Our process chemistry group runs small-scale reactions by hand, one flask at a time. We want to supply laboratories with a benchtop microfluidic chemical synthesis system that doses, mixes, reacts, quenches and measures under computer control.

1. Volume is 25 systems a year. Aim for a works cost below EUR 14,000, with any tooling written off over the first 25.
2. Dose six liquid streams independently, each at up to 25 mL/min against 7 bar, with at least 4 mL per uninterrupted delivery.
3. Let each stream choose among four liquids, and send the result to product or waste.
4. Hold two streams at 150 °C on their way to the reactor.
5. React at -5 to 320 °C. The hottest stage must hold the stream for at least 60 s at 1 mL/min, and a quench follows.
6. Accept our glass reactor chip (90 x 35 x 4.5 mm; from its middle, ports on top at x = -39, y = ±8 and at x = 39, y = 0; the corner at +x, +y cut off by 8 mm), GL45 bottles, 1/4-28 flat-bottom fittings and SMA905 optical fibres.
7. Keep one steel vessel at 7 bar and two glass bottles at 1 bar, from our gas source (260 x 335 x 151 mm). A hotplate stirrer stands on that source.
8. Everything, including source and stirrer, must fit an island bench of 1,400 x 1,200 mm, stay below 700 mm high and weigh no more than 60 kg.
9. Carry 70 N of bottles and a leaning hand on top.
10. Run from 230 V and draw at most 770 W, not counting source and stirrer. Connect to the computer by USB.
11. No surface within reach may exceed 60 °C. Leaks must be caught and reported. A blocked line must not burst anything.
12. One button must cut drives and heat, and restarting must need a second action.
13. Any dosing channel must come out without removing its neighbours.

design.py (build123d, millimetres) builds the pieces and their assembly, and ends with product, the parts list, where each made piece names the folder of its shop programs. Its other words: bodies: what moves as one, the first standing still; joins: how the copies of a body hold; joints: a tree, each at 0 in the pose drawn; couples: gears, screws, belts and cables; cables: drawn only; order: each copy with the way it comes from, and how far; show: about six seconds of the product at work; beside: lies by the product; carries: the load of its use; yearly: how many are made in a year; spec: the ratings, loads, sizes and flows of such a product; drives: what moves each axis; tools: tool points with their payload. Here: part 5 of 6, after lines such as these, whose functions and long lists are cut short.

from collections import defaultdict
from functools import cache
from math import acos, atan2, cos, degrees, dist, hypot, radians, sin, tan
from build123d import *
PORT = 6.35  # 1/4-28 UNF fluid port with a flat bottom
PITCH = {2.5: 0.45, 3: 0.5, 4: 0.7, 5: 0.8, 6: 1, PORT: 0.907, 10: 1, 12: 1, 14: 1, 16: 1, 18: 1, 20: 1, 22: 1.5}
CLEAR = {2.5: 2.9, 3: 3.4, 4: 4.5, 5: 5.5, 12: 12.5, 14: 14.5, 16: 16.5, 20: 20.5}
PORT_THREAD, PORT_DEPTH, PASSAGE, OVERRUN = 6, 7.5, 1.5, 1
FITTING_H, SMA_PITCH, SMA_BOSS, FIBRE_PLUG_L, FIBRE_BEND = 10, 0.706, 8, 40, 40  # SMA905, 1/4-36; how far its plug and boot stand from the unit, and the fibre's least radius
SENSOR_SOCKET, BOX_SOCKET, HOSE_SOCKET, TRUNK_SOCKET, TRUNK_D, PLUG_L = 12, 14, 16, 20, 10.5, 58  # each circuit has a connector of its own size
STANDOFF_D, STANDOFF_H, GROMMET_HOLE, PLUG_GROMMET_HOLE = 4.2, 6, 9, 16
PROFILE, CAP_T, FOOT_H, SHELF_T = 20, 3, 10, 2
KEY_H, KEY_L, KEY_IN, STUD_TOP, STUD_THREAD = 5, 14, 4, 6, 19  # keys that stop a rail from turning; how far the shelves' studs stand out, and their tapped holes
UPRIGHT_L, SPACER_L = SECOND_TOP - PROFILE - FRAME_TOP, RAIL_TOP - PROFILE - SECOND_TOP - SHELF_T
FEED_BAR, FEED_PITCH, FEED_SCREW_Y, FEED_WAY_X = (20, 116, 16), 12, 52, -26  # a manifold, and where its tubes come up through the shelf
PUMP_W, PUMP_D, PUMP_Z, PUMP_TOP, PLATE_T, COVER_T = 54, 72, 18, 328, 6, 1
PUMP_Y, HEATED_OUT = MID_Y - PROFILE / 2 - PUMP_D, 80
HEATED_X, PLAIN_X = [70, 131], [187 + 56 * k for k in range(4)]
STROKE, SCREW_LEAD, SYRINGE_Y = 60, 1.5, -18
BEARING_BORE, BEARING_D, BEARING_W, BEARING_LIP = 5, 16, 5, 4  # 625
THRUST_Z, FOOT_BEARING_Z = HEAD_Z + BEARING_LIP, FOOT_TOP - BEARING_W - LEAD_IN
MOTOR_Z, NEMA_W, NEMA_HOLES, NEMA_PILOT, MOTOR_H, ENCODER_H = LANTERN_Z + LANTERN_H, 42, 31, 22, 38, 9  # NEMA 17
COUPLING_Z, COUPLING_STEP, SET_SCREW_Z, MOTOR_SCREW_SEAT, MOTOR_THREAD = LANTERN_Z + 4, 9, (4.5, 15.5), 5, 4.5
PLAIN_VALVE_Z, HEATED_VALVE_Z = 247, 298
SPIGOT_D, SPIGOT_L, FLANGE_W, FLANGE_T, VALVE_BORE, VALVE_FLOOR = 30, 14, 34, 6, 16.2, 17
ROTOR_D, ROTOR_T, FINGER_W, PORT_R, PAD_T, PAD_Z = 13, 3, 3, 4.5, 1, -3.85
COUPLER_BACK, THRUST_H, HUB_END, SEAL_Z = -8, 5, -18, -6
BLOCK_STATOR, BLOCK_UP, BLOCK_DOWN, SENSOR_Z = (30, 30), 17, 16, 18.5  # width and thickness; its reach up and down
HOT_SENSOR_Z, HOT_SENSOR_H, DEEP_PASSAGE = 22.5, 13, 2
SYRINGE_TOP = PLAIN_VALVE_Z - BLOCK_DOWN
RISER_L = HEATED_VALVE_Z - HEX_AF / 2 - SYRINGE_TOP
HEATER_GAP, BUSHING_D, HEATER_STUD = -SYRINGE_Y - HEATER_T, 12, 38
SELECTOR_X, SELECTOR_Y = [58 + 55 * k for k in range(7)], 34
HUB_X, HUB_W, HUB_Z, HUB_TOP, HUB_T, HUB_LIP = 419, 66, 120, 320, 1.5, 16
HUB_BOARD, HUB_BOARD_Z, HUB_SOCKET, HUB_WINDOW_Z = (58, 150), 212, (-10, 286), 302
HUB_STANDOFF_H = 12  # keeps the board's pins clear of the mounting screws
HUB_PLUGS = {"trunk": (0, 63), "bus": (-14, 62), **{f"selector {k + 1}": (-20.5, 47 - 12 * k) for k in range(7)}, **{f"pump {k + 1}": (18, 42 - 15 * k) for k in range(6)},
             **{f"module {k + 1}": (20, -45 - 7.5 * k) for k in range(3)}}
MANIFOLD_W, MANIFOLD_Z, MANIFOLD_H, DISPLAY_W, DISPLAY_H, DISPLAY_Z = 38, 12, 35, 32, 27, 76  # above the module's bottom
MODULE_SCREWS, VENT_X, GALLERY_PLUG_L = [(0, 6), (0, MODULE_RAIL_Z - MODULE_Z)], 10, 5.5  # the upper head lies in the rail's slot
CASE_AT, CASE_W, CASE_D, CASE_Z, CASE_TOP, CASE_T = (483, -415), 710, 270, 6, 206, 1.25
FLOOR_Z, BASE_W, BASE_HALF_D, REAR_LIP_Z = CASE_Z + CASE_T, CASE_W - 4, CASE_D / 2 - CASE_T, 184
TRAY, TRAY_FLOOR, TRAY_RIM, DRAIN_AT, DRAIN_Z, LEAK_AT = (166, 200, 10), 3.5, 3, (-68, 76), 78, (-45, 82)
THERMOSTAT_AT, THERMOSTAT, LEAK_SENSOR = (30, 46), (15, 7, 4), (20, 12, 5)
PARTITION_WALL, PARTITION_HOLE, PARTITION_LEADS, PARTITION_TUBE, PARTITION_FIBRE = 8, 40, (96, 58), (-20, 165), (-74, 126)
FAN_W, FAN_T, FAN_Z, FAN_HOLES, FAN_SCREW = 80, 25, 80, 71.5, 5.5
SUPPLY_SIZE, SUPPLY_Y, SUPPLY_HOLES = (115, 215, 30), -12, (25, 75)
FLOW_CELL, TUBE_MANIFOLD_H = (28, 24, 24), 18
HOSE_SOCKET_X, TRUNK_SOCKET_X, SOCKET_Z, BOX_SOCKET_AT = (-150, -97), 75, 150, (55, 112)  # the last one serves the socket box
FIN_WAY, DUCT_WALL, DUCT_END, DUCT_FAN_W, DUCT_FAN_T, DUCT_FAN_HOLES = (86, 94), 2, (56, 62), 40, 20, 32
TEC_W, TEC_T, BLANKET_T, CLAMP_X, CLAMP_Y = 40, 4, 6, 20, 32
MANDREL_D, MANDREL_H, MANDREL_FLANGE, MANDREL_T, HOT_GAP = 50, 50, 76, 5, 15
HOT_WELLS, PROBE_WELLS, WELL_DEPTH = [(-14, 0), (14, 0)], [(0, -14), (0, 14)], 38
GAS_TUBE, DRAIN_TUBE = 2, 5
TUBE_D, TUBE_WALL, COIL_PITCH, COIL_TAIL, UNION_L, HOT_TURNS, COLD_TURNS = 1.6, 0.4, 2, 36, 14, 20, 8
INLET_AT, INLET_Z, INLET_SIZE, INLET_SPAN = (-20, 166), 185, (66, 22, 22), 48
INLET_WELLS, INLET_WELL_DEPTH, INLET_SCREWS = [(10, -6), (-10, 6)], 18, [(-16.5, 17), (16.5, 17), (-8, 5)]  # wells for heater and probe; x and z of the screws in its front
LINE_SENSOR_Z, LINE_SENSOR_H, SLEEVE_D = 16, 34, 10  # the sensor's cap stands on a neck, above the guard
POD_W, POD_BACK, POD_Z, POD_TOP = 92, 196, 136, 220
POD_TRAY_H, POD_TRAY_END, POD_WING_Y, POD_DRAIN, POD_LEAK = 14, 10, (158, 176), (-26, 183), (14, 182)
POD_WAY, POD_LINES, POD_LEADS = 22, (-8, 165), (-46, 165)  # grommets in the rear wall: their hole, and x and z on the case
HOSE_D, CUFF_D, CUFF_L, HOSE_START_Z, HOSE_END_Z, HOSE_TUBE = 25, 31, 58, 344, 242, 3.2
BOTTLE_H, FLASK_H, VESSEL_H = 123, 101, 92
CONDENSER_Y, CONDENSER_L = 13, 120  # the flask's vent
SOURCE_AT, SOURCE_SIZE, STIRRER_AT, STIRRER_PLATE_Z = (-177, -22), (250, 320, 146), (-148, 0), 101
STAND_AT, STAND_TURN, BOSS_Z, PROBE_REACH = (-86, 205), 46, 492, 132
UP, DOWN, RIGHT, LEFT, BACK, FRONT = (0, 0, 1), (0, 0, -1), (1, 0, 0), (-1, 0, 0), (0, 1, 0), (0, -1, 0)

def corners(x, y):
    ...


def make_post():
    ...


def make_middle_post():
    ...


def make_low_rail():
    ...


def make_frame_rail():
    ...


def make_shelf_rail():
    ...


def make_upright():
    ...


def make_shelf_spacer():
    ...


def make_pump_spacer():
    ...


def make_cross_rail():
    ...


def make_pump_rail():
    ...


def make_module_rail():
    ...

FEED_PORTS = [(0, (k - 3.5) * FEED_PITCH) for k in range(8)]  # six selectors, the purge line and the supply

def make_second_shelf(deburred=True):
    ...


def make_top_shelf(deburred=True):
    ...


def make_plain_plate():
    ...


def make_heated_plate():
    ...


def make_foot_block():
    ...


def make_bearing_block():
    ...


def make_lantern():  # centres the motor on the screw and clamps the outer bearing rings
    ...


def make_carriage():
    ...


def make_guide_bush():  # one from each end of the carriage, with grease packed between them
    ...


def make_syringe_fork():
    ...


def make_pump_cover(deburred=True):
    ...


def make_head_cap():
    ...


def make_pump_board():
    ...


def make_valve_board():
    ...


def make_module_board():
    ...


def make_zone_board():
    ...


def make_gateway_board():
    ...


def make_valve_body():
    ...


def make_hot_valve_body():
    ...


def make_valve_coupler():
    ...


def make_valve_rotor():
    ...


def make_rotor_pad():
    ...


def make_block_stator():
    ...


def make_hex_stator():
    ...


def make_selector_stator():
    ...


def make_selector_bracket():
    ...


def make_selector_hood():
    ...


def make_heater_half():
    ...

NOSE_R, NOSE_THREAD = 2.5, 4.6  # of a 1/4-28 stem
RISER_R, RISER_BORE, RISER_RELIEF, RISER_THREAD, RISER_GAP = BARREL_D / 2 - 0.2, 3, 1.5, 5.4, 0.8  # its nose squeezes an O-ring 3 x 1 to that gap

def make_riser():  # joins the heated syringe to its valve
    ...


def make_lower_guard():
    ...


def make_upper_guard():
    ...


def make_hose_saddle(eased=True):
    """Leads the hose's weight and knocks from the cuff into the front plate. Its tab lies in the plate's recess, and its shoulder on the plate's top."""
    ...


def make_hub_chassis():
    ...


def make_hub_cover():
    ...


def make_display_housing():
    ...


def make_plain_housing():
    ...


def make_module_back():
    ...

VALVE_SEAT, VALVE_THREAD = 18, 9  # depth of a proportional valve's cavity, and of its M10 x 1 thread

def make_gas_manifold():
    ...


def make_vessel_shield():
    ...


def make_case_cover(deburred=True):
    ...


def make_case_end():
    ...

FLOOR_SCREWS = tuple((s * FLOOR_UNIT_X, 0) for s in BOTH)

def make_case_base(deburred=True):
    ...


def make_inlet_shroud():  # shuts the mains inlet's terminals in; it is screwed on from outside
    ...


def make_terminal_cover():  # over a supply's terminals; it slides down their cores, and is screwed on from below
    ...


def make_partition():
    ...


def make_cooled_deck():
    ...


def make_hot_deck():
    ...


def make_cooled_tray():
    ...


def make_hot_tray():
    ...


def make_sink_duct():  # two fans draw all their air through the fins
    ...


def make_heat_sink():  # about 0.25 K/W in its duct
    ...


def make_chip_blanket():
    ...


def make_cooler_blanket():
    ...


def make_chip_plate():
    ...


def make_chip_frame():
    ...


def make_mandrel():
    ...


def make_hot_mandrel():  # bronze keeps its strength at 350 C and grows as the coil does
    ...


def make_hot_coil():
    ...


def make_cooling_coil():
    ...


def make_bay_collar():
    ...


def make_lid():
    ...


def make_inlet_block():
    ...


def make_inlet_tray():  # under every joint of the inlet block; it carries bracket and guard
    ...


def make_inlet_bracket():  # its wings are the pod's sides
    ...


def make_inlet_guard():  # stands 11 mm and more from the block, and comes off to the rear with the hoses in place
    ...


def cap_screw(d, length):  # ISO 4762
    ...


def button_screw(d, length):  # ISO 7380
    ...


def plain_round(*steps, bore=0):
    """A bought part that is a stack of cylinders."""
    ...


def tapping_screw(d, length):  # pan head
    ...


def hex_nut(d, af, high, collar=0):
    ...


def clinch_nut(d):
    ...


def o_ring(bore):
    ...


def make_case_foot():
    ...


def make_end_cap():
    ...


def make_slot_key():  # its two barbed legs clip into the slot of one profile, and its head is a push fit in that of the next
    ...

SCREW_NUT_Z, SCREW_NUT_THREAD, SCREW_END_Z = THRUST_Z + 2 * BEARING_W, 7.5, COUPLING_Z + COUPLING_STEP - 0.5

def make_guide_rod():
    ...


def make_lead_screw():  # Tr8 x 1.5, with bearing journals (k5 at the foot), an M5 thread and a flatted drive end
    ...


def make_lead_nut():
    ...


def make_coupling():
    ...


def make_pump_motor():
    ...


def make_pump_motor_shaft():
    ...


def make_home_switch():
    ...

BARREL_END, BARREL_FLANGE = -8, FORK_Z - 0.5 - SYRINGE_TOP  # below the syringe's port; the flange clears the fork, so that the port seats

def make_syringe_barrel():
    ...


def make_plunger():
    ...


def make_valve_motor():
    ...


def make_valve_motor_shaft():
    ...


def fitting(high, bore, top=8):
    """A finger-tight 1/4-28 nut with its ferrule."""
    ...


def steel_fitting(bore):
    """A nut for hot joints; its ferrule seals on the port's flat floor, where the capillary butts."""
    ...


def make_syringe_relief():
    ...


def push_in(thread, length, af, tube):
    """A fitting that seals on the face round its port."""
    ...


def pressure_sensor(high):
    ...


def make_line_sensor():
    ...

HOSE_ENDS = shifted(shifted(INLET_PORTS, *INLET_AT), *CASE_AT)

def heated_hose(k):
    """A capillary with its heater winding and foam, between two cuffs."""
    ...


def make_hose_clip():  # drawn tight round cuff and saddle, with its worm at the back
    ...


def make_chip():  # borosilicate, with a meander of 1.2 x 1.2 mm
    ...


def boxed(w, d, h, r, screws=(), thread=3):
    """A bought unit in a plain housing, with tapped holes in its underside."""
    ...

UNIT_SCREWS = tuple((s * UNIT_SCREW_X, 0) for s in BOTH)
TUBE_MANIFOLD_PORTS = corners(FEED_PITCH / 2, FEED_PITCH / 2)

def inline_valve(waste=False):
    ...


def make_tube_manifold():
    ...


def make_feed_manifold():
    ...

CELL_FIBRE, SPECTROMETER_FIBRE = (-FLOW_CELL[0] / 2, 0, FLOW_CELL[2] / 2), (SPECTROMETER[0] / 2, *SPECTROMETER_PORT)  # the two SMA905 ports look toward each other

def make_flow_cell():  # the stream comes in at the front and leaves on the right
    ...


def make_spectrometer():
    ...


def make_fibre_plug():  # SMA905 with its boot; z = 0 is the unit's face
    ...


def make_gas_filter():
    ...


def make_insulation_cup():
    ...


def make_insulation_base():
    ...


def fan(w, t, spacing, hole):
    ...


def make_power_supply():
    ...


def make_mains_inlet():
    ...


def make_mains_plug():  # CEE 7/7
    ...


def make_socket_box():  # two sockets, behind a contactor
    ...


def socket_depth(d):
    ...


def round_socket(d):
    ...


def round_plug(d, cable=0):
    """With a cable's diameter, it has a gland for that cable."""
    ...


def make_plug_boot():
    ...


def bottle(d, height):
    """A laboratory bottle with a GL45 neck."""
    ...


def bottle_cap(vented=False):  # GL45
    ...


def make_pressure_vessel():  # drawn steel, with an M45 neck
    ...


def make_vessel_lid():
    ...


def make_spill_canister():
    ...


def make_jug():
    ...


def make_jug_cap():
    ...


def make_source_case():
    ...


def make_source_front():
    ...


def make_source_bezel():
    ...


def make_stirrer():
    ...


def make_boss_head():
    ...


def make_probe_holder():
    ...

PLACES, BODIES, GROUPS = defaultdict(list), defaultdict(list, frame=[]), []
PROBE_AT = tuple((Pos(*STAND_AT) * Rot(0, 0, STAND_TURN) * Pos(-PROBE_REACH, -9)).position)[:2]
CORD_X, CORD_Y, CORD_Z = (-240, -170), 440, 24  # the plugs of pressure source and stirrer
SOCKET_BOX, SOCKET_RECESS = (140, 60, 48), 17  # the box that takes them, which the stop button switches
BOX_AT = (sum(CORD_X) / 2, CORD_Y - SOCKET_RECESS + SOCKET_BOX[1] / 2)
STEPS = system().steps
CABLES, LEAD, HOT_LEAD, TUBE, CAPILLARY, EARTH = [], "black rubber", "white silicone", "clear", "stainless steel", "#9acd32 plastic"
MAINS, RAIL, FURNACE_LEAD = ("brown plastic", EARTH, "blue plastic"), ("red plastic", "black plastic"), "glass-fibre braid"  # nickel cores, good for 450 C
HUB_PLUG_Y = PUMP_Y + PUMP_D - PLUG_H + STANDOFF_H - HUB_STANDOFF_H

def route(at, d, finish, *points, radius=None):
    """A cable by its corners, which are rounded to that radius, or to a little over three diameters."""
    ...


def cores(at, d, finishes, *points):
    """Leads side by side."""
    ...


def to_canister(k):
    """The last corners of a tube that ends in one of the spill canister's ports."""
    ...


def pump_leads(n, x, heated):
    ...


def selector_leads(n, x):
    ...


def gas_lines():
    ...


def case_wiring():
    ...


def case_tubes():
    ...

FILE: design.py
def outside_leads():
    rear = CASE_AT[1] + BASE_HALF_D + PLUG_L
    for k, (x, y) in enumerate(HOSE_ENDS):
        u, over = CASE_AT[0] + HOSE_SOCKET_X[k], POD_TOP + 6
        way = [(x - 9, y + 3, HOSE_END_Z), (x - 10, y + 3, over), (x - 50, y + 12, over - 8)] if k == 0 else [(x - 4, y + 9, HOSE_END_Z), (x - 4, y + 10, over), (x - 25, y + 52, over - 6)]
        route(Pos(), 4, LEAD, *way, (u + 20, rear + 26, 185), (u, rear + 26, SOCKET_Z), (u, rear, SOCKET_Z))
    (x, z), u = (HUB_X + HUB_SOCKET[0], HUB_SOCKET[1]), CASE_AT[0] + TRUNK_SOCKET_X
    front, inside = PUMP_Y - PLUG_L - 34, PUMP_Y + socket_depth(TRUNK_SOCKET)
    route(Pos(), TRUNK_D, "#b9bab6 plastic", (x, PUMP_Y - PLUG_L, z), (x, front, z), (x, front, 90), (u, rear + 75, 90), (u, rear + 35, SOCKET_Z), (u, rear, SOCKET_Z))
    (u, v), y = HUB_PLUGS["trunk"], HUB_PLUG_Y - 17  # loops, so that the hub's cover comes off
    cores(Pos(), 3.5, RAIL, (x, inside, z), (x, inside + 13, z), (x - 15, y - 12, 215), (HUB_X + u + 5, y - 12, 215), (HUB_X + u, y - 12, HUB_BOARD_Z + v), (HUB_X + u, HUB_PLUG_Y, HUB_BOARD_Z + v))
    u, v = HUB_PLUGS["bus"]
    route(Pos(), 2, LEAD, (x - 5, inside, z), (x - 5, inside + 8, z), (x - 17, inside + 4, 220), (HUB_X + u, y, 220), (HUB_X + u, y, HUB_BOARD_Z + v), (HUB_X + u, HUB_PLUG_Y, HUB_BOARD_Z + v))
    drain = (CASE_AT[0] + INLET_AT[0] + POD_DRAIN[0], CASE_AT[1] + POD_DRAIN[1])
    route(Pos(), DRAIN_TUBE, TUBE, (*drain, POD_Z - 11), (*drain, POD_Z - 35), *to_canister(4))
    px, py = PROBE_AT
    route(Pos(), 2, LEAD, (px, py, BOSS_Z + 43), (px, py, BOSS_Z + 50), (px + 9, py + 5, BOSS_Z + 48), (px + 12, py + 40, BOSS_Z))
    route(Pos(), 7, "black silicone", (px + 12, py + 40, BOSS_Z), (px + 12, 215, 380), (px + 18, 262, 280), (px + 50, 280, 190), (px + 50, 238, 190))
    back = SOURCE_AT[1] + SOURCE_SIZE[1] + 10
    for x, (y, z) in zip(CORD_X, ((back, 40), (STIRRER_AT[1] + 238, 180))):
        route(Pos(), 6.5, LEAD, (x, y, z), (x, back + 25, z), (x, back + 50, CORD_Z), (x, CORD_Y - 55, CORD_Z))
    u, z = CASE_AT[0] + BOX_SOCKET_AT[0], BOX_SOCKET_AT[1]  # the socket box's lead runs on the bench, between pressure source and rack
    route(Pos(), 4, LEAD, (u, rear, z), (u, rear + 28, z), (u, rear + 28, 8), (420, -215, 8), (240, -215, 8), (-25, -120, 8), (-25, BOX_AT[1], 8), (BOX_AT[0] + SOCKET_BOX[0] / 2, BOX_AT[1], 8))


for number, pump_x in enumerate(HEATED_X + PLAIN_X, 1):
    pump_leads(number, pump_x, pump_x in HEATED_X)
for number, selector_x in enumerate(SELECTOR_X, 1):
    selector_leads(number, selector_x)
gas_lines()
case_wiring()
case_tubes()
outside_leads()


if __name__ == "__main__":
    assembly = Compound(children=[
        *[place * make_post() for place in PLACES["Post"]],  # Post
        *[place * make_middle_post() for place in PLACES["Middle post"]],  # Middle post
        *[place * make_low_rail() for place in PLACES["Low rail"]],  # Low rail
        *[place * make_frame_rail() for place in PLACES["Frame rail"]],  # Frame rail
        *[place * make_shelf_rail() for place in PLACES["Shelf rail"]],  # Shelf rail
        *[place * make_upright() for place in PLACES["Upright"]],  # Upright
        *[place * make_shelf_spacer() for place in PLACES["Shelf spacer"]],  # Shelf spacer
        *[place * make_pump_spacer() for place in PLACES["Pump spacer"]],  # Pump spacer
        *[place * make_cross_rail() for place in PLACES["Cross rail"]],  # Cross rail
        *[place * make_pump_rail() for place in PLACES["Pump rail"]],  # Pump rail
        *[place * make_module_rail() for place in PLACES["Module rail"]],  # Module rail
        *[place * make_second_shelf() for place in PLACES["Second shelf"]],  # Second shelf
        *[place * make_top_shelf() for place in PLACES["Top shelf"]],  # Top shelf
        *[place * make_pump_cover() for place in PLACES["Pump cover"]],  # Pump cover
        *[place * make_selector_bracket() for place in PLACES["Selector bracket"]],  # Selector bracket
        *[place * make_hub_chassis() for place in PLACES["Hub chassis"]],  # Hub chassis
        *[place * make_hub_cover() for place in PLACES["Hub cover"]],  # Hub cover
        *[place * make_module_back() for place in PLACES["Module back"]],  # Module back
        *[place * make_partition() for place in PLACES["Partition"]],  # Partition
        *[place * make_plain_plate() for place in PLACES["Plain plate"]],  # Plain plate
        *[place * make_heated_plate() for place in PLACES["Heated plate"]],  # Heated plate
        *[place * make_foot_block() for place in PLACES["Foot block"]],  # Foot block
        *[place * make_bearing_block() for place in PLACES["Bearing block"]],  # Bearing block
        *[place * make_lantern() for place in PLACES["Lantern"]],  # Lantern
        *[place * make_carriage() for place in PLACES["Carriage"]],  # Carriage
        *[place * make_syringe_fork() for place in PLACES["Syringe fork"]],  # Syringe fork
        *[place * make_valve_body() for place in PLACES["Valve body"]],  # Valve body
        *[place * make_hot_valve_body() for place in PLACES["Hot valve body"]],  # Hot valve body
        *[place * make_heater_half() for place in PLACES["Heater half"]],  # Heater half
        *[place * make_gas_manifold() for place in PLACES["Gas manifold"]],  # Gas manifold
        *[place * make_chip_plate() for place in PLACES["Chip plate"]],  # Chip plate
        *[place * make_chip_frame() for place in PLACES["Chip frame"]],  # Chip frame
        *[place * make_mandrel() for place in PLACES["Mandrel"]],  # Mandrel
        *[place * make_hot_mandrel() for place in PLACES["Hot mandrel"]],  # Hot mandrel
        *[place * make_cooled_tray() for place in PLACES["Cooled tray"]],  # Cooled tray
        *[place * make_hot_tray() for place in PLACES["Hot tray"]],  # Hot tray
        *[place * make_guide_bush() for place in PLACES["Guide bush"]],  # Guide bush
        *[place * make_head_cap() for place in PLACES["Head cap"]],  # Head cap
        *[place * make_selector_hood() for place in PLACES["Selector hood"]],  # Selector hood
        *[place * make_display_housing() for place in PLACES["Display housing"]],  # Display housing
        *[place * make_plain_housing() for place in PLACES["Plain housing"]],  # Plain housing
        *[place * make_sink_duct() for place in PLACES["Sink duct"]],  # Sink duct
        *[place * make_pump_board() for place in PLACES["Pump board"]],  # Pump board
        *[place * make_valve_board() for place in PLACES["Valve board"]],  # Valve board
        *[place * make_module_board() for place in PLACES["Module board"]],  # Module board
        *[place * make_zone_board() for place in PLACES["Zone board"]],  # Zone board
        *[place * make_gateway_board() for place in PLACES["Gateway board"]],  # Gateway board
        *[place * make_valve_coupler() for place in PLACES["Valve coupler"]],  # Valve coupler
        *[place * make_valve_rotor() for place in PLACES["Valve rotor"]],  # Valve rotor
        *[place * make_rotor_pad() for place in PLACES["Rotor pad"]],  # Rotor pad
        *[place * make_block_stator() for place in PLACES["Block stator"]],  # Block stator
        *[place * make_hex_stator() for place in PLACES["Hex stator"]],  # Hex stator
        *[place * make_selector_stator() for place in PLACES["Selector stator"]],  # Selector stator
        *[place * make_inlet_block() for place in PLACES["Inlet block"]],  # Inlet block
        *[place * make_inlet_tray() for place in PLACES["Inlet tray"]],  # Inlet tray
        *[place * make_inlet_bracket() for place in PLACES["Inlet bracket"]],  # Inlet bracket
        *[place * make_inlet_guard() for place in PLACES["Inlet guard"]],  # Inlet guard
        *[place * make_inlet_shroud() for place in PLACES["Inlet shroud"]],  # Inlet shroud
        *[place * make_terminal_cover() for place in PLACES["Terminal cover"]],  # Terminal cover
        *[place * make_hot_coil() for place in PLACES["Hot coil"]],  # Hot coil
        *[place * make_cooling_coil() for place in PLACES["Cooling coil"]],  # Cooling coil
        *[place * make_riser() for place in PLACES["Riser"]],  # Riser
        *[place * make_lower_guard() for place in PLACES["Lower guard"]],  # Lower guard
        *[place * make_upper_guard() for place in PLACES["Upper guard"]],  # Upper guard
        *[place * make_hose_saddle() for place in PLACES["Hose saddle"]],  # Hose saddle
        *[place * make_vessel_shield() for place in PLACES["Vessel shield"]],  # Vessel shield
        *[place * make_case_cover() for place in PLACES["Case cover"]],  # Case cover
        *[place * make_case_end() for place in PLACES["Case end"]],  # Case end
        *[place * make_case_base() for place in PLACES["Case base"]],  # Case base
        *[place * make_cooled_deck() for place in PLACES["Cooled deck"]],  # Cooled deck
        *[place * make_hot_deck() for place in PLACES["Hot deck"]],  # Hot deck
        *[place * make_heat_sink() for place in PLACES["Heat sink"]],  # Heat sink
        *[place * make_chip_blanket() for place in PLACES["Chip blanket"]],  # Chip blanket

        *[place * make_cooler_blanket() for place in PLACES["Cooler blanket"]],  # Cooler blanket
        *[place * make_bay_collar() for place in PLACES["Bay collar"]],  # Bay collar
        *[place * make_lid() for place in PLACES["Lid"]],  # Lid
        *[place * cap_screw(2.5, 25) for place in PLACES["Screw M2.5x25"]],  # Screw M2.5x25
        *[place * cap_screw(3, 12) for place in PLACES["Screw M3x12"]],  # Screw M3x12
        *[place * cap_screw(3, 14) for place in PLACES["Screw M3x14"]],  # Screw M3x14
        *[place * cap_screw(3, 16) for place in PLACES["Screw M3x16"]],  # Screw M3x16
        *[place * cap_screw(3, 20) for place in PLACES["Screw M3x20"]],  # Screw M3x20
        *[place * cap_screw(3, 30) for place in PLACES["Screw M3x30"]],  # Screw M3x30
        *[place * cap_screw(3, 40) for place in PLACES["Screw M3x40"]],  # Screw M3x40
        *[place * cap_screw(3, 55) for place in PLACES["Screw M3x55"]],  # Screw M3x55
        *[place * cap_screw(5, 110) for place in PLACES["Screw M5x110"]],  # Screw M5x110
        *[place * button_screw(3, 6) for place in PLACES["Button M3x6"]],  # Button M3x6
        *[place * button_screw(3, 8) for place in PLACES["Button M3x8"]],  # Button M3x8
        *[place * button_screw(3, 10) for place in PLACES["Button M3x10"]],  # Button M3x10
        *[place * button_screw(3, 16) for place in PLACES["Button M3x16"]],  # Button M3x16
        *[place * button_screw(3, 25) for place in PLACES["Button M3x25"]],  # Button M3x25
        *[place * button_screw(4, 6) for place in PLACES["Button M4x6"]],  # Button M4x6
        *[place * button_screw(4, 8) for place in PLACES["Button M4x8"]],  # Button M4x8
        *[place * button_screw(5, 20) for place in PLACES["Button M5x20"]],  # Button M5x20
        *[place * button_screw(5, 25) for place in PLACES["Button M5x25"]],  # Button M5x25
        *[place * button_screw(5, 45) for place in PLACES["Button M5x45"]],  # Button M5x45
        *[place * plain_round((3, -HEATER_STUD, 0)) for place in PLACES["Heater stud"]],  # Heater stud
        *[place * plain_round((5, -95, 0)) for place in PLACES["Shelf stud"]],  # Shelf stud
        *[place * hex_nut(3, 5.5, 2.4) for place in PLACES["Nut M3"]],  # Nut M3
        *[place * hex_nut(5, 8, 4.7) for place in PLACES["Nut M5"]],  # Nut M5
        *[place * tapping_screw(2.9, 9.5) for place in PLACES["Tapping screw"]],  # Tapping screw
        *[place * tapping_screw(FAN_SCREW, 13) for place in PLACES["Fan screw"]],  # Fan screw
        *[place * tapping_screw(2.9, 25) for place in PLACES["Sink fan screw"]],  # Sink fan screw
        *[place * plain_round((4, -4, 0), bore=3) for place in PLACES["Insert"]],  # Insert
        *[place * clinch_nut(3) for place in PLACES["Clinch nut M3"]],  # Clinch nut M3
        *[place * plain_round((3, -6, 0)) for place in PLACES["Set screw"]],  # Set screw
        *[place * hex_nut(5, 8, 4.7, 1.5) for place in PLACES["Bearing nut"]],  # Bearing nut
        *[place * hex_nut(SENSOR_SOCKET, 18, 6) for place in PLACES["Socket nut"]],  # Socket nut
        *[place * hex_nut(HOSE_SOCKET, 24, 8) for place in PLACES["Hose socket nut"]],  # Hose socket nut
        *[place * hex_nut(TRUNK_SOCKET, 30, 10) for place in PLACES["Trunk socket nut"]],  # Trunk socket nut
        *[place * hex_nut(4, 7, 3.2) for place in PLACES["Earth nut"]],  # Earth nut
        *[place * plain_round((4, 0, 12)) for place in PLACES["Earth stud"]],  # Earth stud
        *[place * clinch_nut(4) for place in PLACES["Clinch nut M4"]],  # Clinch nut M4
        *[place * clinch_nut(5) for place in PLACES["Clinch nut M5"]],  # Clinch nut M5
        *[place * plain_round((STANDOFF_D, 0, STANDOFF_H), bore=3) for place in PLACES["Standoff"]],  # Standoff
        *[place * plain_round((STANDOFF_D, 0, HUB_STANDOFF_H), bore=3) for place in PLACES["Long standoff"]],  # Long standoff
        *[place * plain_round((7, 0, 0.5), bore=3.2) for place in PLACES["Wave washer"]],  # Wave washer
        *[place * o_ring(14.5) for place in PLACES["Coupler seal"]],  # Coupler seal
        *[place * o_ring(18) for place in PLACES["Body seal"]],  # Body seal
        *[place * o_ring(3) for place in PLACES["Riser seal"]],  # Riser seal
        *[place * make_case_foot() for place in PLACES["Case foot"]],  # Case foot
        *[place * plain_round((BEARING_D, 0, BEARING_W), bore=8.6) for place in PLACES["Bearing outer ring"]],  # Bearing outer ring
        *[place * plain_round((8.5, 0, BEARING_W), bore=BEARING_BORE) for place in PLACES["Bearing inner ring"]],  # Bearing inner ring
        *[place * make_end_cap() for place in PLACES["End cap"]],  # End cap
        *[place * make_slot_key() for place in PLACES["Slot key"]],  # Slot key
        *[place * plain_round((5, -12, 0), (9, 0, 5), (18, 5, FOOT_H)) for place in PLACES["Rack foot"]],  # Rack foot
        *[place * make_guide_rod() for place in PLACES["Guide rod"]],  # Guide rod
        *[place * make_lead_screw() for place in PLACES["Lead screw"]],  # Lead screw
        *[place * make_lead_nut() for place in PLACES["Lead nut"]],  # Lead nut
        *[place * make_coupling() for place in PLACES["Coupling"]],  # Coupling
        *[place * make_pump_motor() for place in PLACES["Pump motor"]],  # Pump motor
        *[place * make_pump_motor_shaft() for place in PLACES["Pump motor shaft"]],  # Pump motor shaft
        *[place * make_home_switch() for place in PLACES["Home switch"]],  # Home switch
        *[place * make_syringe_barrel() for place in PLACES["Syringe barrel"]],  # Syringe barrel
        *[place * make_plunger() for place in PLACES["Plunger"]],  # Plunger
        *[place * plain_round((3, -16, 0), (12, 0, 2.5)) for place in PLACES["Thumb screw"]],  # Thumb screw
        *[place * make_valve_motor() for place in PLACES["Valve motor"]],  # Valve motor
        *[place * make_valve_motor_shaft() for place in PLACES["Valve motor shaft"]],  # Valve motor shaft
        *[place * plain_round((16, 0, VALVE_FLOOR + COUPLER_BACK - THRUST_H), bore=8.2) for place in PLACES["Valve spring"]],  # Valve spring
        *[place * plain_round((8, 0, 0.5), bore=3.2) for place in PLACES["Hot disc spring"]],  # Hot disc spring
        *[place * plain_round((15.98, 0, 3.3), bore=8.2) for place in PLACES["Thrust housing washer"]],  # Thrust housing washer
        *[place * plain_round((15.8, 3.3, THRUST_H), bore=8) for place in PLACES["Thrust shaft washer"]],  # Thrust shaft washer
        *[place * fitting(FITTING_H, TUBE_D + 0.1) for place in PLACES["Fitting"]],  # Fitting
        *[place * fitting(32, TUBE_D + 0.1, 6) for place in PLACES["Long fitting"]],  # Long fitting
        *[place * steel_fitting(TUBE_D + 0.1) for place in PLACES["Hot fitting"]],  # Hot fitting
        *[place * steel_fitting(HOSE_TUBE) for place in PLACES["Hose fitting"]],  # Hose fitting
        *[place * fitting(7, 0) for place in PLACES["Port plug"]],  # Port plug
        *[place * push_in(5, 4, 8, GAS_TUBE) for place in PLACES["Gas fitting"]],  # Gas fitting
        *[place * push_in(6, TRAY_FLOOR, 9, DRAIN_TUBE) for place in PLACES["Drain fitting"]],  # Drain fitting
        *[place * pressure_sensor(30) for place in PLACES["Pressure sensor"]],  # Pressure sensor
        *[place * pressure_sensor(HOT_SENSOR_H) for place in PLACES["Hot sensor"]],  # Hot sensor
        *[place * make_line_sensor() for place in PLACES["Line sensor"]],  # Line sensor
        *[place * plain_round((12, -12, 0), (15, 0, 2), (8, 2, 5), (13, 5, 22)) for place in PLACES["Purge valve"]],  # Purge valve
        *[place * plain_round((5, -GALLERY_PLUG_L, 0)) for place in PLACES["Gallery plug"]],  # Gallery plug
        *[place * plain_round((6, 0, UNION_L), bore=TUBE_D) for place in PLACES["Union"]],  # Union
        *[place * plain_round((25, 0, 1.5), bore=4.3) for place in PLACES["Well washer"]],  # Well washer
        *[place * plain_round((7, 0, HEATER_GAP), bore=CLEAR[3]) for place in PLACES["Heater standoff"]],  # Heater standoff
        *[place * heated_hose(0) for place in PLACES["Left hose"]],  # Left hose
        *[place * heated_hose(1) for place in PLACES["Right hose"]],  # Right hose
        *[place * plain_round((SLEEVE_D, INLET_Z + INLET_SIZE[2] + FITTING_H - HOSE_END_Z, 0), bore=HOSE_TUBE) for place in PLACES["Tail sleeve"]],  # Tail sleeve
        *[place * make_hose_clip() for place in PLACES["Hose clip"]],  # Hose clip
        *[place * plain_round((4.95, -48, 0)) for place in PLACES["Syringe heater"]],  # Syringe heater
        *[place * plain_round((4.95, -48, 0), (3, 0, 1)) for place in PLACES["Syringe probe"]],  # Syringe probe
        *[place * plain_round((5.95, -WELL_DEPTH, 0)) for place in PLACES["Coil heater"]],  # Coil heater
        *[place * plain_round((4.95, -WELL_DEPTH, 0)) for place in PLACES["Thermocouple"]],  # Thermocouple
        *[place * plain_round((4.95, -WELL_DEPTH, 0)) for place in PLACES["Thermal cutout"]],  # Thermal cutout
        *[place * plain_round((2.95, -11, 3)) for place in PLACES["Chip probe"]],  # Chip probe
        *[place * plain_round((4.95, -INLET_WELL_DEPTH, 0)) for place in PLACES["Inlet heater"]],  # Inlet heater
        *[place * plain_round((4.95, -INLET_WELL_DEPTH, 0)) for place in PLACES["Inlet probe"]],  # Inlet probe
        *[place * boxed(*THERMOSTAT, 1) for place in PLACES["Sink thermostat"]],  # Sink thermostat
        *[place * boxed(*LEAK_SENSOR, 1) for place in PLACES["Leak sensor"]],  # Leak sensor
        *[place * boxed(TEC_W, TEC_W, TEC_T, 0) for place in PLACES["Peltier module"]],  # Peltier module
        *[place * make_chip() for place in PLACES["Chip"]],  # Chip
        *[place * plain_round((8, 0, HOT_GAP), bore=CLEAR[3]) for place in PLACES["Ceramic spacer"]],  # Ceramic spacer
        *[place * plain_round((GROMMET_HOLE - 0.1, -5, 0), (13, 0, 2), bore=6) for place in PLACES["Ceramic bush"]],  # Ceramic bush
        *[place * make_insulation_base() for place in PLACES["Insulation base"]],  # Insulation base
        *[place * make_insulation_cup() for place in PLACES["Insulation cup"]],  # Insulation cup
        *[place * make_flow_cell() for place in PLACES["Flow cell"]],  # Flow cell
        *[place * plain_round((PORT, -4.5, 0), (18, 0, 26)) for place in PLACES["Excitation lamp"]],  # Excitation lamp
        *[place * inline_valve() for place in PLACES["Back pressure valve"]],  # Back pressure valve
        *[place * inline_valve(waste=True) for place in PLACES["Relief valve"]],  # Relief valve
        *[place * make_syringe_relief() for place in PLACES["Syringe relief"]],  # Syringe relief
        *[place * make_tube_manifold() for place in PLACES["Tube manifold"]],  # Tube manifold
        *[place * make_feed_manifold() for place in PLACES["Feed manifold"]],  # Feed manifold
        *[place * make_spectrometer() for place in PLACES["Spectrometer"]],  # Spectrometer
        *[place * make_fibre_plug() for place in PLACES["Fibre plug"]],  # Fibre plug
        *[place * boxed(45, 58, 57, 2, FLOOR_SCREWS) for place in PLACES["Contactor"]],  # Contactor
        *[place * make_power_supply() for place in PLACES["Power supply"]],  # Power supply
        *[place * fan(FAN_W, FAN_T, FAN_HOLES, 4.3) for place in PLACES["Fan"]],  # Fan
        *[place * fan(DUCT_FAN_W, DUCT_FAN_T, DUCT_FAN_HOLES, CLEAR[3]) for place in PLACES["Sink fan"]],  # Sink fan
        *[place * make_mains_inlet() for place in PLACES["Mains inlet"]],  # Mains inlet
        *[place * plain_round((22, -14, 0), (20, -40, -14), (29, 0, 5), (16, 5, 14), (32, 14, 24)) for place in PLACES["Stop button"]],  # Stop button
        *[place * plain_round((12, -12, 0), (10, -20, -12), (14, 0, 1.5), (8, 1.5, 3)) for place in PLACES["Reset button"]],  # Reset button
        *[place * plain_round((29, 0, 6), bore=22) for place in PLACES["Button ring"]],  # Button ring
        *[place * make_mains_plug() for place in PLACES["Mains plug"]],  # Mains plug
        *[place * make_socket_box() for place in PLACES["Socket box"]],  # Socket box
        *[place * round_socket(BOX_SOCKET) for place in PLACES["Box socket"]],  # Box socket
        *[place * plain_round((19, 0, 4), bore=BOX_SOCKET) for place in PLACES["Box socket nut"]],  # Box socket nut
        *[place * round_plug(BOX_SOCKET, 4) for place in PLACES["Box plug"]],  # Box plug
        *[place * plain_round((44, -3, -1.5), (PARTITION_HOLE, -1.5, 0), (45, 0, 1.5), bore=35) for place in PLACES["Wide grommet"]],  # Wide grommet
        *[place * plain_round((BUSHING_D + 1.4, -PLATE_T - 1, -PLATE_T), (BUSHING_D, -PLATE_T, 0), (BUSHING_D + 2, 0, 0.8), bore=10) for place in PLACES["Lead bushing"]],  # Lead bushing
        *[place * plain_round((8, 0, 1), bore=4.3) for place in PLACES["Earth washer"]],  # Earth washer
        *[place * plain_round((11, -3, -2), (GROMMET_HOLE, -2, 0), (12, 0, 1.5), bore=6) for place in PLACES["Grommet"]],  # Grommet
        *[place * plain_round((PLUG_GROMMET_HOLE + 2, -3, -2), (PLUG_GROMMET_HOLE, -2, 0), (PLUG_GROMMET_HOLE + 3, 0, 1.5), bore=13) for place in PLACES["Lead grommet"]],  # Lead grommet
        *[place * plain_round((POD_WAY + 3, -3, -2), (POD_WAY, -2, 0), (POD_WAY + 4, 0, 1.5), bore=18) for place in PLACES["Inlet grommet"]],  # Inlet grommet
        *[place * round_socket(SENSOR_SOCKET) for place in PLACES["Socket"]],  # Socket
        *[place * round_plug(SENSOR_SOCKET) for place in PLACES["Plug"]],  # Plug
        *[place * make_plug_boot() for place in PLACES["Plug boot"]],  # Plug boot
        *[place * round_socket(HOSE_SOCKET) for place in PLACES["Hose socket"]],  # Hose socket
        *[place * round_plug(HOSE_SOCKET, 4) for place in PLACES["Hose plug"]],  # Hose plug
        *[place * round_socket(TRUNK_SOCKET) for place in PLACES["Trunk socket"]],  # Trunk socket
        *[place * round_plug(TRUNK_SOCKET, TRUNK_D) for place in PLACES["Trunk plug"]],  # Trunk plug
        *[place * plain_round((5, -VALVE_SEAT, 0), (10, 2 - VALVE_THREAD, 0), (14, 0, 30)) for place in PLACES["Proportional valve"]],  # Proportional valve
        *[place * plain_round((5, -VALVE_SEAT, 0), (10, 2 - VALVE_THREAD, 0), (14, 0, 30)) for place in PLACES["Vent valve"]],  # Vent valve
        *[place * boxed(DISPLAY_W, DISPLAY_H, 4, 1) for place in PLACES["Display"]],  # Display
        *[place * make_gas_filter() for place in PLACES["Gas filter"]],  # Gas filter
        *[place * make_pressure_vessel() for place in PLACES["Pressure vessel"]],  # Pressure vessel
        *[place * make_vessel_lid() for place in PLACES["Vessel lid"]],  # Vessel lid
        *[place * bottle(72, BOTTLE_H) for place in PLACES["Bottle"]],  # Bottle
        *[place * bottle(56, FLASK_H) for place in PLACES["Flask"]],  # Flask
        *[place * bottle_cap() for place in PLACES["Bottle cap"]],  # Bottle cap
        *[place * bottle_cap(vented=True) for place in PLACES["Flask cap"]],  # Flask cap
        *[place * plain_round((10, -4, 0), (12, 0, 6), (10, 6, CONDENSER_L), bore=7) for place in PLACES["Condenser"]],  # Condenser
        *[place * make_jug() for place in PLACES["Jug"]],  # Jug
        *[place * make_jug_cap() for place in PLACES["Jug cap"]],  # Jug cap
        *[place * make_spill_canister() for place in PLACES["Spill canister"]],  # Spill canister
        *[place * make_source_case() for place in PLACES["Pressure source"]],  # Pressure source
        *[place * make_source_front() for place in PLACES["Source front"]],  # Source front
        *[place * make_source_bezel() for place in PLACES["Source bezel"]],  # Source bezel
        *[place * make_stirrer() for place in PLACES["Stirrer"]],  # Stirrer
        *[place * plain_round((6, -11, 354)) for place in PLACES["Stand rod"]],  # Stand rod
        *[place * make_boss_head() for place in PLACES["Boss head"]],  # Boss head
        *[place * plain_round((5, 0, 190)) for place in PLACES["Stand arm"]],  # Stand arm
        *[place * make_probe_holder() for place in PLACES["Probe holder"]],  # Probe holder
        *[place * plain_round((3, -230, 0), (8, 0, 32)) for place in PLACES["Stirrer probe"]],  # Stirrer probe
    ])

EXTRUDED, MILLED, SHEET, WETTED, CASE_STEEL = "aluminium 6063-T6", "aluminium 6061-T6", "aluminium 5052-H32", "stainless steel 316", "steel DC01"
SILVER, STEEL, BLACK, WHITE, RUBBER = "aluminium", "stainless steel", "black plastic", "white plastic", "black rubber"
PALE, CASE_GREY, MODULE_BLUE = "#d6d6d2 paint", "#c4c6be paint", "#3a78b8 plastic"


def made(name, material, finish, **more):
    return {"folder": name.lower().replace(" ", "_"), "material": material, "finish": finish, **more}


def bought(name, finish, grams, **more):
    return {"bought": name, "finish": finish, "grams": grams, **more}


def thread(male, d, z0, z1, x=0, y=0):
    return {"male": male, "d": d, "pitch": PITCH[d], "from": [x, y, z0], "to": [x, y, z1]}


def underside(points, d, depth=6.5):
    return [thread(False, d, 0, depth, *p) for p in points]


def neck(male, d, top, x=0):
    return {"male": male, "d": d, "pitch": 4, "from": [x, 0, top], "to": [x, 0, top - 11]}


def sma(male, point, way):
    """The 1/4-36 thread of an SMA905 port."""
    ends = [list(Vector(point) + Vector(way) * along) for along in (SMA_BOSS, 2)]
    return {"male": male, "d": PORT, "pitch": SMA_PITCH, "from": ends[0], "to": ends[1]}


def top_ports(points, top):
    return [thread(False, PORT, top, top - PORT_THREAD, *p) for p in points]


def socket_threads(d):
    return [thread(True, d, 0, -socket_depth(d)), thread(False, d - 2, 7, 0.5)]


def dosing(n, x):
    """From a syringe through its valve to the outlet fitting."""
    y = PUMP_Y + SYRINGE_Y
    return {"of": "water", "bar": 7, "in": [x, y, SYRINGE_TOP + BARREL_END + 1], "out": [x + PORT_R, y, PLAIN_VALVE_Z + BLOCK_UP + 25],
            "open": {f"valve {n}": 0}, "shut": {f"valve {n}": 90}, "bore": 0.7}


STEM = thread(True, PORT, 0.5, -NOSE_THREAD)
PUMPS, SELECTORS = range(1, len(HEATED_X + PLAIN_X) + 1), range(1, len(SELECTOR_X) + 1)

product = {
    "name": "Microfluidic chemical synthesis system",
    "yearly": 25,
    "pieces": {
        "Post": made("Post", EXTRUDED, SILVER),
        "Middle post": made("Middle post", EXTRUDED, SILVER),
        "Low rail": made("Low rail", EXTRUDED, SILVER),
        "Frame rail": made("Frame rail", EXTRUDED, SILVER),
        "Shelf rail": made("Shelf rail", EXTRUDED, SILVER),
        "Upright": made("Upright", EXTRUDED, SILVER, threads=[thread(False, 5, 0, 14), thread(False, 5, UPRIGHT_L, UPRIGHT_L - STUD_THREAD)]),
        "Shelf spacer": made("Shelf spacer", EXTRUDED, SILVER),
        "Pump spacer": made("Pump spacer", EXTRUDED, SILVER),
        "Cross rail": made("Cross rail", EXTRUDED, SILVER),
        "Pump rail": made("Pump rail", EXTRUDED, SILVER),
        "Module rail": made("Module rail", EXTRUDED, SILVER),
        "Second shelf": made("Second shelf", SHEET, SILVER),
        "Top shelf": made("Top shelf", SHEET, SILVER),
        "Pump cover": made("Pump cover", SHEET, SILVER),
        "Selector bracket": made("Selector bracket", SHEET, SILVER),
        "Hub chassis": made("Hub chassis", SHEET, SILVER),
        "Hub cover": made("Hub cover", SHEET, SILVER),
        "Module back": made("Module back", SHEET, SILVER),
        "Partition": made("Partition", SHEET, SILVER),
        "Plain plate": made("Plain plate", MILLED, SILVER),
        "Heated plate": made("Heated plate", MILLED, SILVER),
        "Foot block": made("Foot block", MILLED, SILVER),
        "Bearing block": made("Bearing block", MILLED, SILVER),
        "Lantern": made("Lantern", MILLED, SILVER),
        "Carriage": made("Carriage", MILLED, SILVER),
        "Syringe fork": made("Syringe fork", MILLED, SILVER),
        "Valve body": made("Valve body", MILLED, SILVER),
        "Hot valve body": made("Hot valve body", "phenolic laminate", "#6b4a2b plastic"),
        "Heater half": made("Heater half", MILLED, SILVER),
        "Gas manifold": made("Gas manifold", MILLED, SILVER),
        "Chip plate": made("Chip plate", MILLED, SILVER),
        "Chip frame": made("Chip frame", MILLED, SILVER),
        "Mandrel": made("Mandrel", MILLED, SILVER),
        "Hot mandrel": made("Hot mandrel", "phosphor bronze", "bronze"),
        "Cooled tray": made("Cooled tray", MILLED, SILVER),
        "Hot tray": made("Hot tray", MILLED, SILVER),
        "Guide bush": made("Guide bush", "phosphor bronze", "bronze"),
        "Head cap": made("Head cap", "PA12", BLACK),
        "Selector hood": made("Selector hood", "PA12", "#c9c8c2 plastic"),
        "Display housing": made("Display housing", "PA12", MODULE_BLUE),
        "Plain housing": made("Plain housing", "PA12", MODULE_BLUE),
        "Sink duct": made("Sink duct", "PA12", BLACK),
        "Pump board": made("Pump board", "FR4", "green plastic"),
        "Valve board": made("Valve board", "FR4", "green plastic"),
        "Module board": made("Module board", "FR4", "green plastic"),
        "Zone board": made("Zone board", "FR4", "green plastic"),
        "Gateway board": made("Gateway board", "FR4", "green plastic"),
        "Valve coupler": made("Valve coupler", "stainless steel 303", STEEL),
        "Valve rotor": made("Valve rotor", "PTFE", WHITE),
        "Rotor pad": made("Rotor pad", "rubber FKM", RUBBER),
        "Block stator": made("Block stator", WETTED, "black paint"),
        "Hex stator": made("Hex stator", WETTED, "black paint"),
        "Selector stator": made("Selector stator", WETTED, STEEL),
        "Inlet block": made("Inlet block", WETTED, STEEL),
        "Inlet tray": made("Inlet tray", MILLED, SILVER),
        "Inlet bracket": made("Inlet bracket", SHEET, SILVER),
        "Inlet guard": made("Inlet guard", SHEET, PALE),
        "Inlet shroud": made("Inlet shroud", "ABS V0", BLACK),
        "Terminal cover": made("Terminal cover", "ABS V0", BLACK),
        "Hot coil": made("Hot coil", WETTED, STEEL),
        "Cooling coil": made("Cooling coil", WETTED, STEEL),
        "Riser": made("Riser", WETTED, STEEL, threads=[thread(True, PORT, -RISER_RELIEF, -RISER_THREAD), thread(False, PORT, RISER_L, RISER_L - PORT_THREAD)]),
        "Lower guard": made("Lower guard", SHEET, PALE),
        "Upper guard": made("Upper guard", SHEET, PALE),
        "Hose saddle": made("Hose saddle", MILLED, SILVER),
        "Vessel shield": made("Vessel shield", SHEET, "#1f3a93 paint"),
        "Case cover": made("Case cover", CASE_STEEL, CASE_GREY),
        "Case end": made("Case end", CASE_STEEL, CASE_GREY),
        "Case base": made("Case base", CASE_STEEL, CASE_GREY),
        "Cooled deck": made("Cooled deck", SHEET, SILVER),
        "Hot deck": made("Hot deck", SHEET, SILVER),
        "Heat sink": made("Heat sink", EXTRUDED, SILVER),
        "Chip blanket": made("Chip blanket", "foam", RUBBER),
        "Cooler blanket": made("Cooler blanket", "foam", RUBBER),
        "Bay collar": made("Bay collar", "acetal (POM)", WHITE),
        "Lid": made("Lid", MILLED, "#2b3f8c paint"),
        "Screw M2.5x25": {"bought": "ISO4762 M2.5x25"},
        "Screw M3x12": {"bought": "ISO4762 M3x12"},
        "Screw M3x14": {"bought": "ISO4762 M3x14"},
        "Screw M3x16": {"bought": "ISO4762 M3x16"},
        "Screw M3x20": {"bought": "ISO4762 M3x20"},
        "Screw M3x30": {"bought": "ISO4762 M3x30"},
        "Screw M3x40": {"bought": "ISO4762 M3x40"},
        "Screw M3x55": {"bought": "ISO4762 M3x55"},
        "Screw M5x110": {"bought": "ISO4762 M5x110"},
        "Button M3x6": {"bought": "ISO7380 M3x6"},
        "Button M3x8": {"bought": "ISO7380 M3x8"},
        "Button M3x10": {"bought": "ISO7380 M3x10"},
        "Button M3x16": {"bought": "ISO7380 M3x16"},
        "Button M3x25": {"bought": "ISO7380 M3x25", "finish": STEEL},
        "Button M4x6": {"bought": "ISO7380 M4x6"},
        "Button M4x8": {"bought": "ISO7380 M4x8", "finish": STEEL},
        "Button M5x20": {"bought": "ISO7380 M5x20"},
        "Button M5x25": {"bought": "ISO7380 M5x25"},
        "Button M5x45": {"bought": "ISO7380 M5x45"},
        "Heater stud": {"bought": "ROD M3x38"},
        "Shelf stud": {"bought": "ROD M5x95"},
        "Nut M3": {"bought": "ISO4032 M3"},
        "Nut M5": {"bought": "ISO4032 M5"},
        "Tapping screw": {"bought": "TAPPING 2.9x9.5"},
        "Fan screw": {"bought": "TAPPING 5.5x13"},
        "Sink fan screw": {"bought": "TAPPING 2.9x25"},
        "Insert": {"bought": "INSERT M3x4"},
        "Clinch nut M3": {"bought": "CLINCH M3"},
        "Set screw": {"bought": "ISO4026 M3x6"},
        "Bearing nut": {"bought": "ISO7040 M5"},
        "Socket nut": {"bought": "ISO4035 M12x1"},
        "Hose socket nut": {"bought": "ISO4035 M16x1"},
        "Trunk socket nut": {"bought": "ISO4035 M20x1"},
        "Earth nut": {"bought": "ISO4032 M4"},
        "Earth stud": {"bought": "STUD M4x12"},
        "Clinch nut M4": {"bought": "CLINCH M4"},
        "Clinch nut M5": {"bought": "CLINCH M5"},
        "Standoff": {"bought": "STANDOFF M3x6"},
        "Long standoff": {"bought": "STANDOFF M3x12"},
        "Wave washer": {"bought": "DIN137 M3"},
        "Coupler seal": {"bought": "ORING 14.5x1", "material": "rubber FKM"},
        "Body seal": {"bought": "ORING 18x1", "material": "rubber FKM"},
        "Riser seal": {"bought": "ORING 3x1", "material": "rubber FKM"},
        "Case foot": {"bought": "FOOT 20x6"},
        "Bearing outer ring": {"bought": "BEARING 625"},
        "Bearing inner ring": {"bought": "BEARING 625"},
        "End cap": bought("end cap 20 x 20 with a barbed peg, polyamide", BLACK, 1.5),
        "Slot key": bought("clip-in anti-twist key for slot 6", "grey plastic", 0.5, material="PA6-GF30"),
        "Rack foot": bought("levelling foot M5 x 12, 18 across", STEEL, 9, threads=[thread(True, 5, 0, -12)]),
        "Guide rod": bought("hardened and ground shaft 8 f7 x 126", STEEL, 49),
        "Lead screw": bought("lead screw Tr8 x 1.5 with bronze flange nut", STEEL, 40, threads=[thread(True, 5, SCREW_NUT_Z + SCREW_NUT_THREAD - FOOT_BEARING_Z, SCREW_NUT_Z - FOOT_BEARING_Z)]),
        "Lead nut": bought("lead screw Tr8 x 1.5 with bronze flange nut", "bronze", 14),
        "Coupling": bought("jaw coupling 16 x 20, bores 4 and 5", SILVER, 9, threads=[{"male": False, "d": 3, "pitch": 0.5, "from": [0, 8, z], "to": [0, 2, z]} for z in SET_SCREW_Z]),
        "Pump motor": bought("stepper motor NEMA 17, 1.5 A, 0.44 N m, shaft 5 x 24, with encoder", "black paint", 290, threads=underside(corners(NEMA_HOLES / 2, NEMA_HOLES / 2), 3, MOTOR_THREAD)),
        "Pump motor shaft": bought("stepper motor NEMA 17, 1.5 A, 0.44 N m, shaft 5 x 24, with encoder", STEEL, 8),
        "Home switch": bought("slotted light barrier 5 V, gap 5", BLACK, 3),
        "Syringe barrel": bought("glass syringe 5 mL, 60 stroke, 1/4-28, 14 bar, 150 C, PTFE tip", "clear", 32, material="glass", threads=[thread(True, PORT, -0.5, NOSE_THREAD)]),
        "Plunger": bought("glass syringe 5 mL, 60 stroke, 1/4-28, 14 bar, 150 C, PTFE tip", STEEL, 35, threads=[thread(False, 3, 0, 8)]),
        "Thumb screw": bought("knurled screw DIN 653 M3 x 16", "brass", 3, threads=[thread(True, 3, 0, -16)]),
        "Valve motor": bought("planetary gear motor 20 mm, 24 V DC 6 W, 100:1, 0.45 N m, with absolute angle sensor", STEEL, 62),
        "Valve motor shaft": bought("planetary gear motor 20 mm, 24 V DC 6 W, 100:1, 0.45 N m, with absolute angle sensor", STEEL, 2),
        "Valve spring": bought("stack of disc springs DIN 2093 C16, four nested pairs, free 5.2, 280 N at 4", STEEL, 4),
        "Hot disc spring": bought("disc spring 8 x 3.2, nickel alloy 718, free 0.7, 250 N at 0.5", STEEL, 0.2),
        "Thrust housing washer": bought("ball thrust bearing F8-16M", STEEL, 2.5),
        "Thrust shaft washer": bought("ball thrust bearing F8-16M", STEEL, 1.5),
        "Fitting": bought("PEEK fitting 1/4-28 for 1.6 tube", "#cdbf9f plastic", 1, threads=[STEM]),
        "Long fitting": bought("PEEK fitting 1/4-28, long, for 1.6 tube", BLACK, 2, threads=[STEM]),
        "Hot fitting": bought("high-temperature fitting 1/4-28 flat-bottom for 1.6 tube, stainless nut, sprung lock ring, polyimide ferrule, 250 C, 35 bar", STEEL, 4, threads=[STEM]),
        "Hose fitting": bought("high-temperature fitting 1/4-28 flat-bottom for 3.2 tube, stainless nut, sprung lock ring, polyimide ferrule, 250 C, 35 bar", "blackened steel", 4, threads=[STEM]),
        "Port plug": bought("PEEK plug 1/4-28", "#cdbf9f plastic", 1, threads=[STEM]),
        "Gas fitting": bought("push-in fitting M5 with face seal, for 2 tube, 10 bar", STEEL, 3, threads=[thread(True, 5, 0, -4)]),
        "Drain fitting": bought("push-in fitting M6 with face seal, for 5 tube", STEEL, 4, threads=[thread(True, 6, 0, -TRAY_FLOOR)]),
        "Pressure sensor": bought("ceramic pressure sensor 0 to 16 bar, 5 V, 1/4-28", STEEL, 6, threads=[STEM]),
        "Hot sensor": bought("ceramic pressure sensor 0 to 16 bar, 5 V, 150 C, 1/4-28", STEEL, 4, threads=[STEM]),
        "Line sensor": bought("ceramic pressure sensor 0 to 20 bar, 5 V, 200 C, 1/4-28, with a cooling neck and a PPS cap", "#b4b5b0 plastic", 30, threads=[STEM]),
        "Purge valve": bought("two-port hand valve for panels, M12 x 1, 10 bar", "#c8203c plastic", 12, threads=[thread(True, 12, 0, -12)]),
        "Gallery plug": bought("expander sealing plug 5 x 5.5, stainless", STEEL, 1),
        "Union": bought("stainless ferrule union for 1.6 tube", STEEL, 3),
        "Well washer": bought("stainless washer 4.3 x 25 x 1.5", STEEL, 6),
        "Heater standoff": bought("steatite spacer 7 x 3.4 x 7", WHITE, 0.6),
        "Left hose": bought("heated hose 24 V 30 W with thermistor and thermal fuse, 3.2 capillary, 920 long", RUBBER, 330),
        "Right hose": bought("heated hose 24 V 30 W with thermistor and thermal fuse, 3.2 capillary, 915 long", RUBBER, 330),
        "Tail sleeve": bought("insulating sleeve of glass fibre 10 x 3.2 x 25, 400 C", WHITE, 1),
        "Hose clip": bought("worm-drive hose clip DIN 3017, 30 to 45 x 9, black stainless", "blackened steel", 15),
        "Syringe heater": bought("cartridge heater 5 x 48, 24 V 40 W, with thermal cut-out", STEEL, 6),
        "Syringe probe": bought("thermistor probe 100 k, 250 C, 5 x 48", STEEL, 5),
        "Coil heater": bought("cartridge heater 6 x 38, 24 V 72 W, with glass-fibre leads", STEEL, 7),
        "Thermocouple": bought("thermocouple type K, 5 x 38, with glass-fibre leads", STEEL, 4),
        "Thermal cutout": bought("thermal cut-out 350 C, 24 V 10 A, 5 x 38, with glass-fibre leads", STEEL, 4),
        "Chip probe": bought("thermocouple type K, 3 x 14", STEEL, 1),
        "Inlet heater": bought("cartridge heater 5 x 18, 24 V 20 W, with thermal cut-out", STEEL, 3),
        "Inlet probe": bought("thermistor probe 100 k, 250 C, 5 x 18", STEEL, 2),
        "Sink thermostat": bought("bimetal thermostat, opens at 70 C, 24 V 6 A", WHITE, 2),
        "Leak sensor": bought("optical leak sensor in PFA, 5 V", WHITE, 4),
        "Peltier module": bought("thermoelectric module 40 x 40, 24 V 1.5 A, 200 C", WHITE, 22),
        "Chip": bought("glass reactor chip 90 x 35 x 4.5, 0.8 mL", "clear", 30, material="glass"),
        "Ceramic spacer": bought("steatite spacer 8 x 3.4 x 15", WHITE, 2),
        "Ceramic bush": bought("steatite lead-through bush 9 x 6", WHITE, 1),
        "Insulation base": bought("microporous insulating disc 110 x 14.5", "#e8e2d0 plastic", 40),
        "Insulation cup": bought("microporous insulating cap 110 x 64", "#e8e2d0 plastic", 95),
        "Flow cell": bought("fluorescence flow cell with SMA905 ports", "black paint", 45, threads=[*underside(UNIT_SCREWS, 3), *top_ports([(0, 0)], FLOW_CELL[2]), sma(True, CELL_FIBRE, LEFT)]),

        "Excitation lamp": bought("LED source 365 nm, 24 V 1 W, SMA905", "black paint", 20, threads=[thread(True, PORT, 0, -4.5)]),
        "Back pressure valve": bought("back-pressure regulator 1 to 7 bar, PEEK", "#cdbf9f plastic", 30, threads=underside(UNIT_SCREWS, 3)),
        "Relief valve": bought("flow-through relief valve 10 bar with a waste port, PEEK", "#cdbf9f plastic", 30, threads=underside(UNIT_SCREWS, 3)),
        "Syringe relief": bought("cartridge relief valve 13 bar, 1/4-28, stainless and FFKM, 200 C, with an outlet for 1.6 tube", STEEL, 5, threads=[STEM]),
        "Tube manifold": bought("stainless manifold, four ports 1/4-28", STEEL, 85, threads=underside(UNIT_SCREWS, 3) + top_ports(TUBE_MANIFOLD_PORTS, TUBE_MANIFOLD_H)),
        "Feed manifold": bought("PEEK manifold, eight ports 1/4-28 in a row, 35 bar", "#cdbf9f plastic", 45, threads=top_ports(FEED_PORTS, FEED_BAR[2])),
        "Spectrometer": bought("fibre spectrometer 200 to 800 nm, 5 V 0.25 A, RS-485", "black paint", 270, threads=[*underside(FLOOR_SCREWS, 3), sma(True, SPECTROMETER_FIBRE, RIGHT)]),
        "Fibre plug": bought("SMA905 plug with boot, on a 200 um silica fibre", STEEL, 5, threads=[sma(False, (0, 0, 0), UP)]),
        "Contactor": bought("contactor, coil 24 V 3 W, 2 x 20 A, with a holding contact", "grey plastic", 230, threads=underside(FLOOR_SCREWS, 3)),
        "Power supply": bought("power supply 230 V to 24 V 350 W, with current limit", SILVER, 760, threads=underside(corners(*SUPPLY_HOLES), 4)),
        "Fan": bought("fan 80 x 25, 24 V 2 W", BLACK, 80, material="PBT-GF30"),
        "Sink fan": bought("fan 40 x 20, 24 V 1.5 W, 18 m3/h, 90 Pa", BLACK, 28, material="PBT-GF30"),
        "Mains inlet": bought("IEC C14 inlet 250 V 10 A with fuse T5A and switch, snap-in", BLACK, 30),
        "Stop button": bought("latching stop button 22 mm, two break contacts, 24 V 2 A", "red plastic", 45, threads=[thread(True, 22, 0, -14)]),
        "Reset button": bought("push button M12 x 1, one make contact, 24 V 2 A", STEEL, 8, threads=[thread(True, 12, 0, -12)]),
        "Button ring": bought("ring nut M22 x 1.5", BLACK, 2, threads=[thread(False, 22, 0, 6)]),
        "Mains plug": bought("moulded mains plug CEE 7/7, 250 V 16 A", BLACK, 50),
        "Socket box": bought("switched box with two mains sockets CEE 7/3 and a fused IEC C14 inlet, 230 V 10 A, contactor coil 24 V 0.1 A", "grey plastic", 600),
        "Box socket": bought("round panel socket M14, 2 poles, keyed, 2 A", STEEL, 15, threads=socket_threads(BOX_SOCKET)),
        "Box socket nut": bought("ring nut M14 x 1", STEEL, 4, threads=[thread(False, BOX_SOCKET, 0, 4)]),
        "Box plug": bought("round cable plug M14, 2 poles, keyed, 2 A, for 4 to 6 cable", STEEL, 18, threads=[thread(True, BOX_SOCKET - 2, 7, 1.5)]),
        "Wide grommet": bought("rubber grommet 40 x 35", RUBBER, 4, material="rubber"),
        "Lead bushing": bought("silicone grommet 12 x 10", WHITE, 0.5, material="silicone"),
        "Earth washer": bought("toothed lock washer DIN 6797 M4", STEEL, 0.2),
        "Grommet": bought("rubber grommet 9 x 6", RUBBER, 0.5, material="rubber"),
        "Lead grommet": bought("rubber grommet 16 x 13", RUBBER, 1, material="rubber"),
        "Inlet grommet": bought("silicone grommet 22 x 18", WHITE, 1.5, material="silicone"),
        "Socket": bought("round panel socket M12, 8 poles, keyed, 2 A", STEEL, 14, threads=socket_threads(SENSOR_SOCKET)),
        "Plug": bought("round cable plug M12, 8 poles, keyed, 2 A", STEEL, 12, threads=[thread(True, SENSOR_SOCKET - 2, 7, 1.5)]),
        "Plug boot": bought("round cable plug M12, 8 poles, keyed, 2 A", "#30303a plastic", 4),
        "Hose socket": bought("round panel socket M16, 4 poles, keyed, 5 A", STEEL, 18, threads=socket_threads(HOSE_SOCKET)),
        "Hose plug": bought("round cable plug M16, 4 poles, keyed, 5 A, for 4 to 6 cable", STEEL, 25, threads=[thread(True, HOSE_SOCKET - 2, 7, 1.5)]),
        "Trunk socket": bought("round panel socket M20, 2 poles of 20 A for 2.5 mm2 and 3 for signals, keyed", BLACK, 18, threads=socket_threads(TRUNK_SOCKET)),
        "Trunk plug": bought("round cable plug M20, 2 poles of 20 A for 2.5 mm2 and 3 for signals, keyed, for 9 to 12 cable", "#30303a plastic", 30, threads=[thread(True, TRUNK_SOCKET - 2, 7, 1.5)]),
        "Proportional valve": bought("proportional cartridge valve M10 x 1, normally closed, 24 V 2 W, 7 bar", STEEL, 35, threads=[thread(True, 10, 0, 2 - VALVE_THREAD)]),
        "Vent valve": bought("proportional cartridge valve M10 x 1, normally open, 24 V 2 W, 7 bar", STEEL, 35, threads=[thread(True, 10, 0, 2 - VALVE_THREAD)]),
        "Display": bought("display module 1.3 inch, 5 V, I2C", "#3c3f48 plastic", 6),
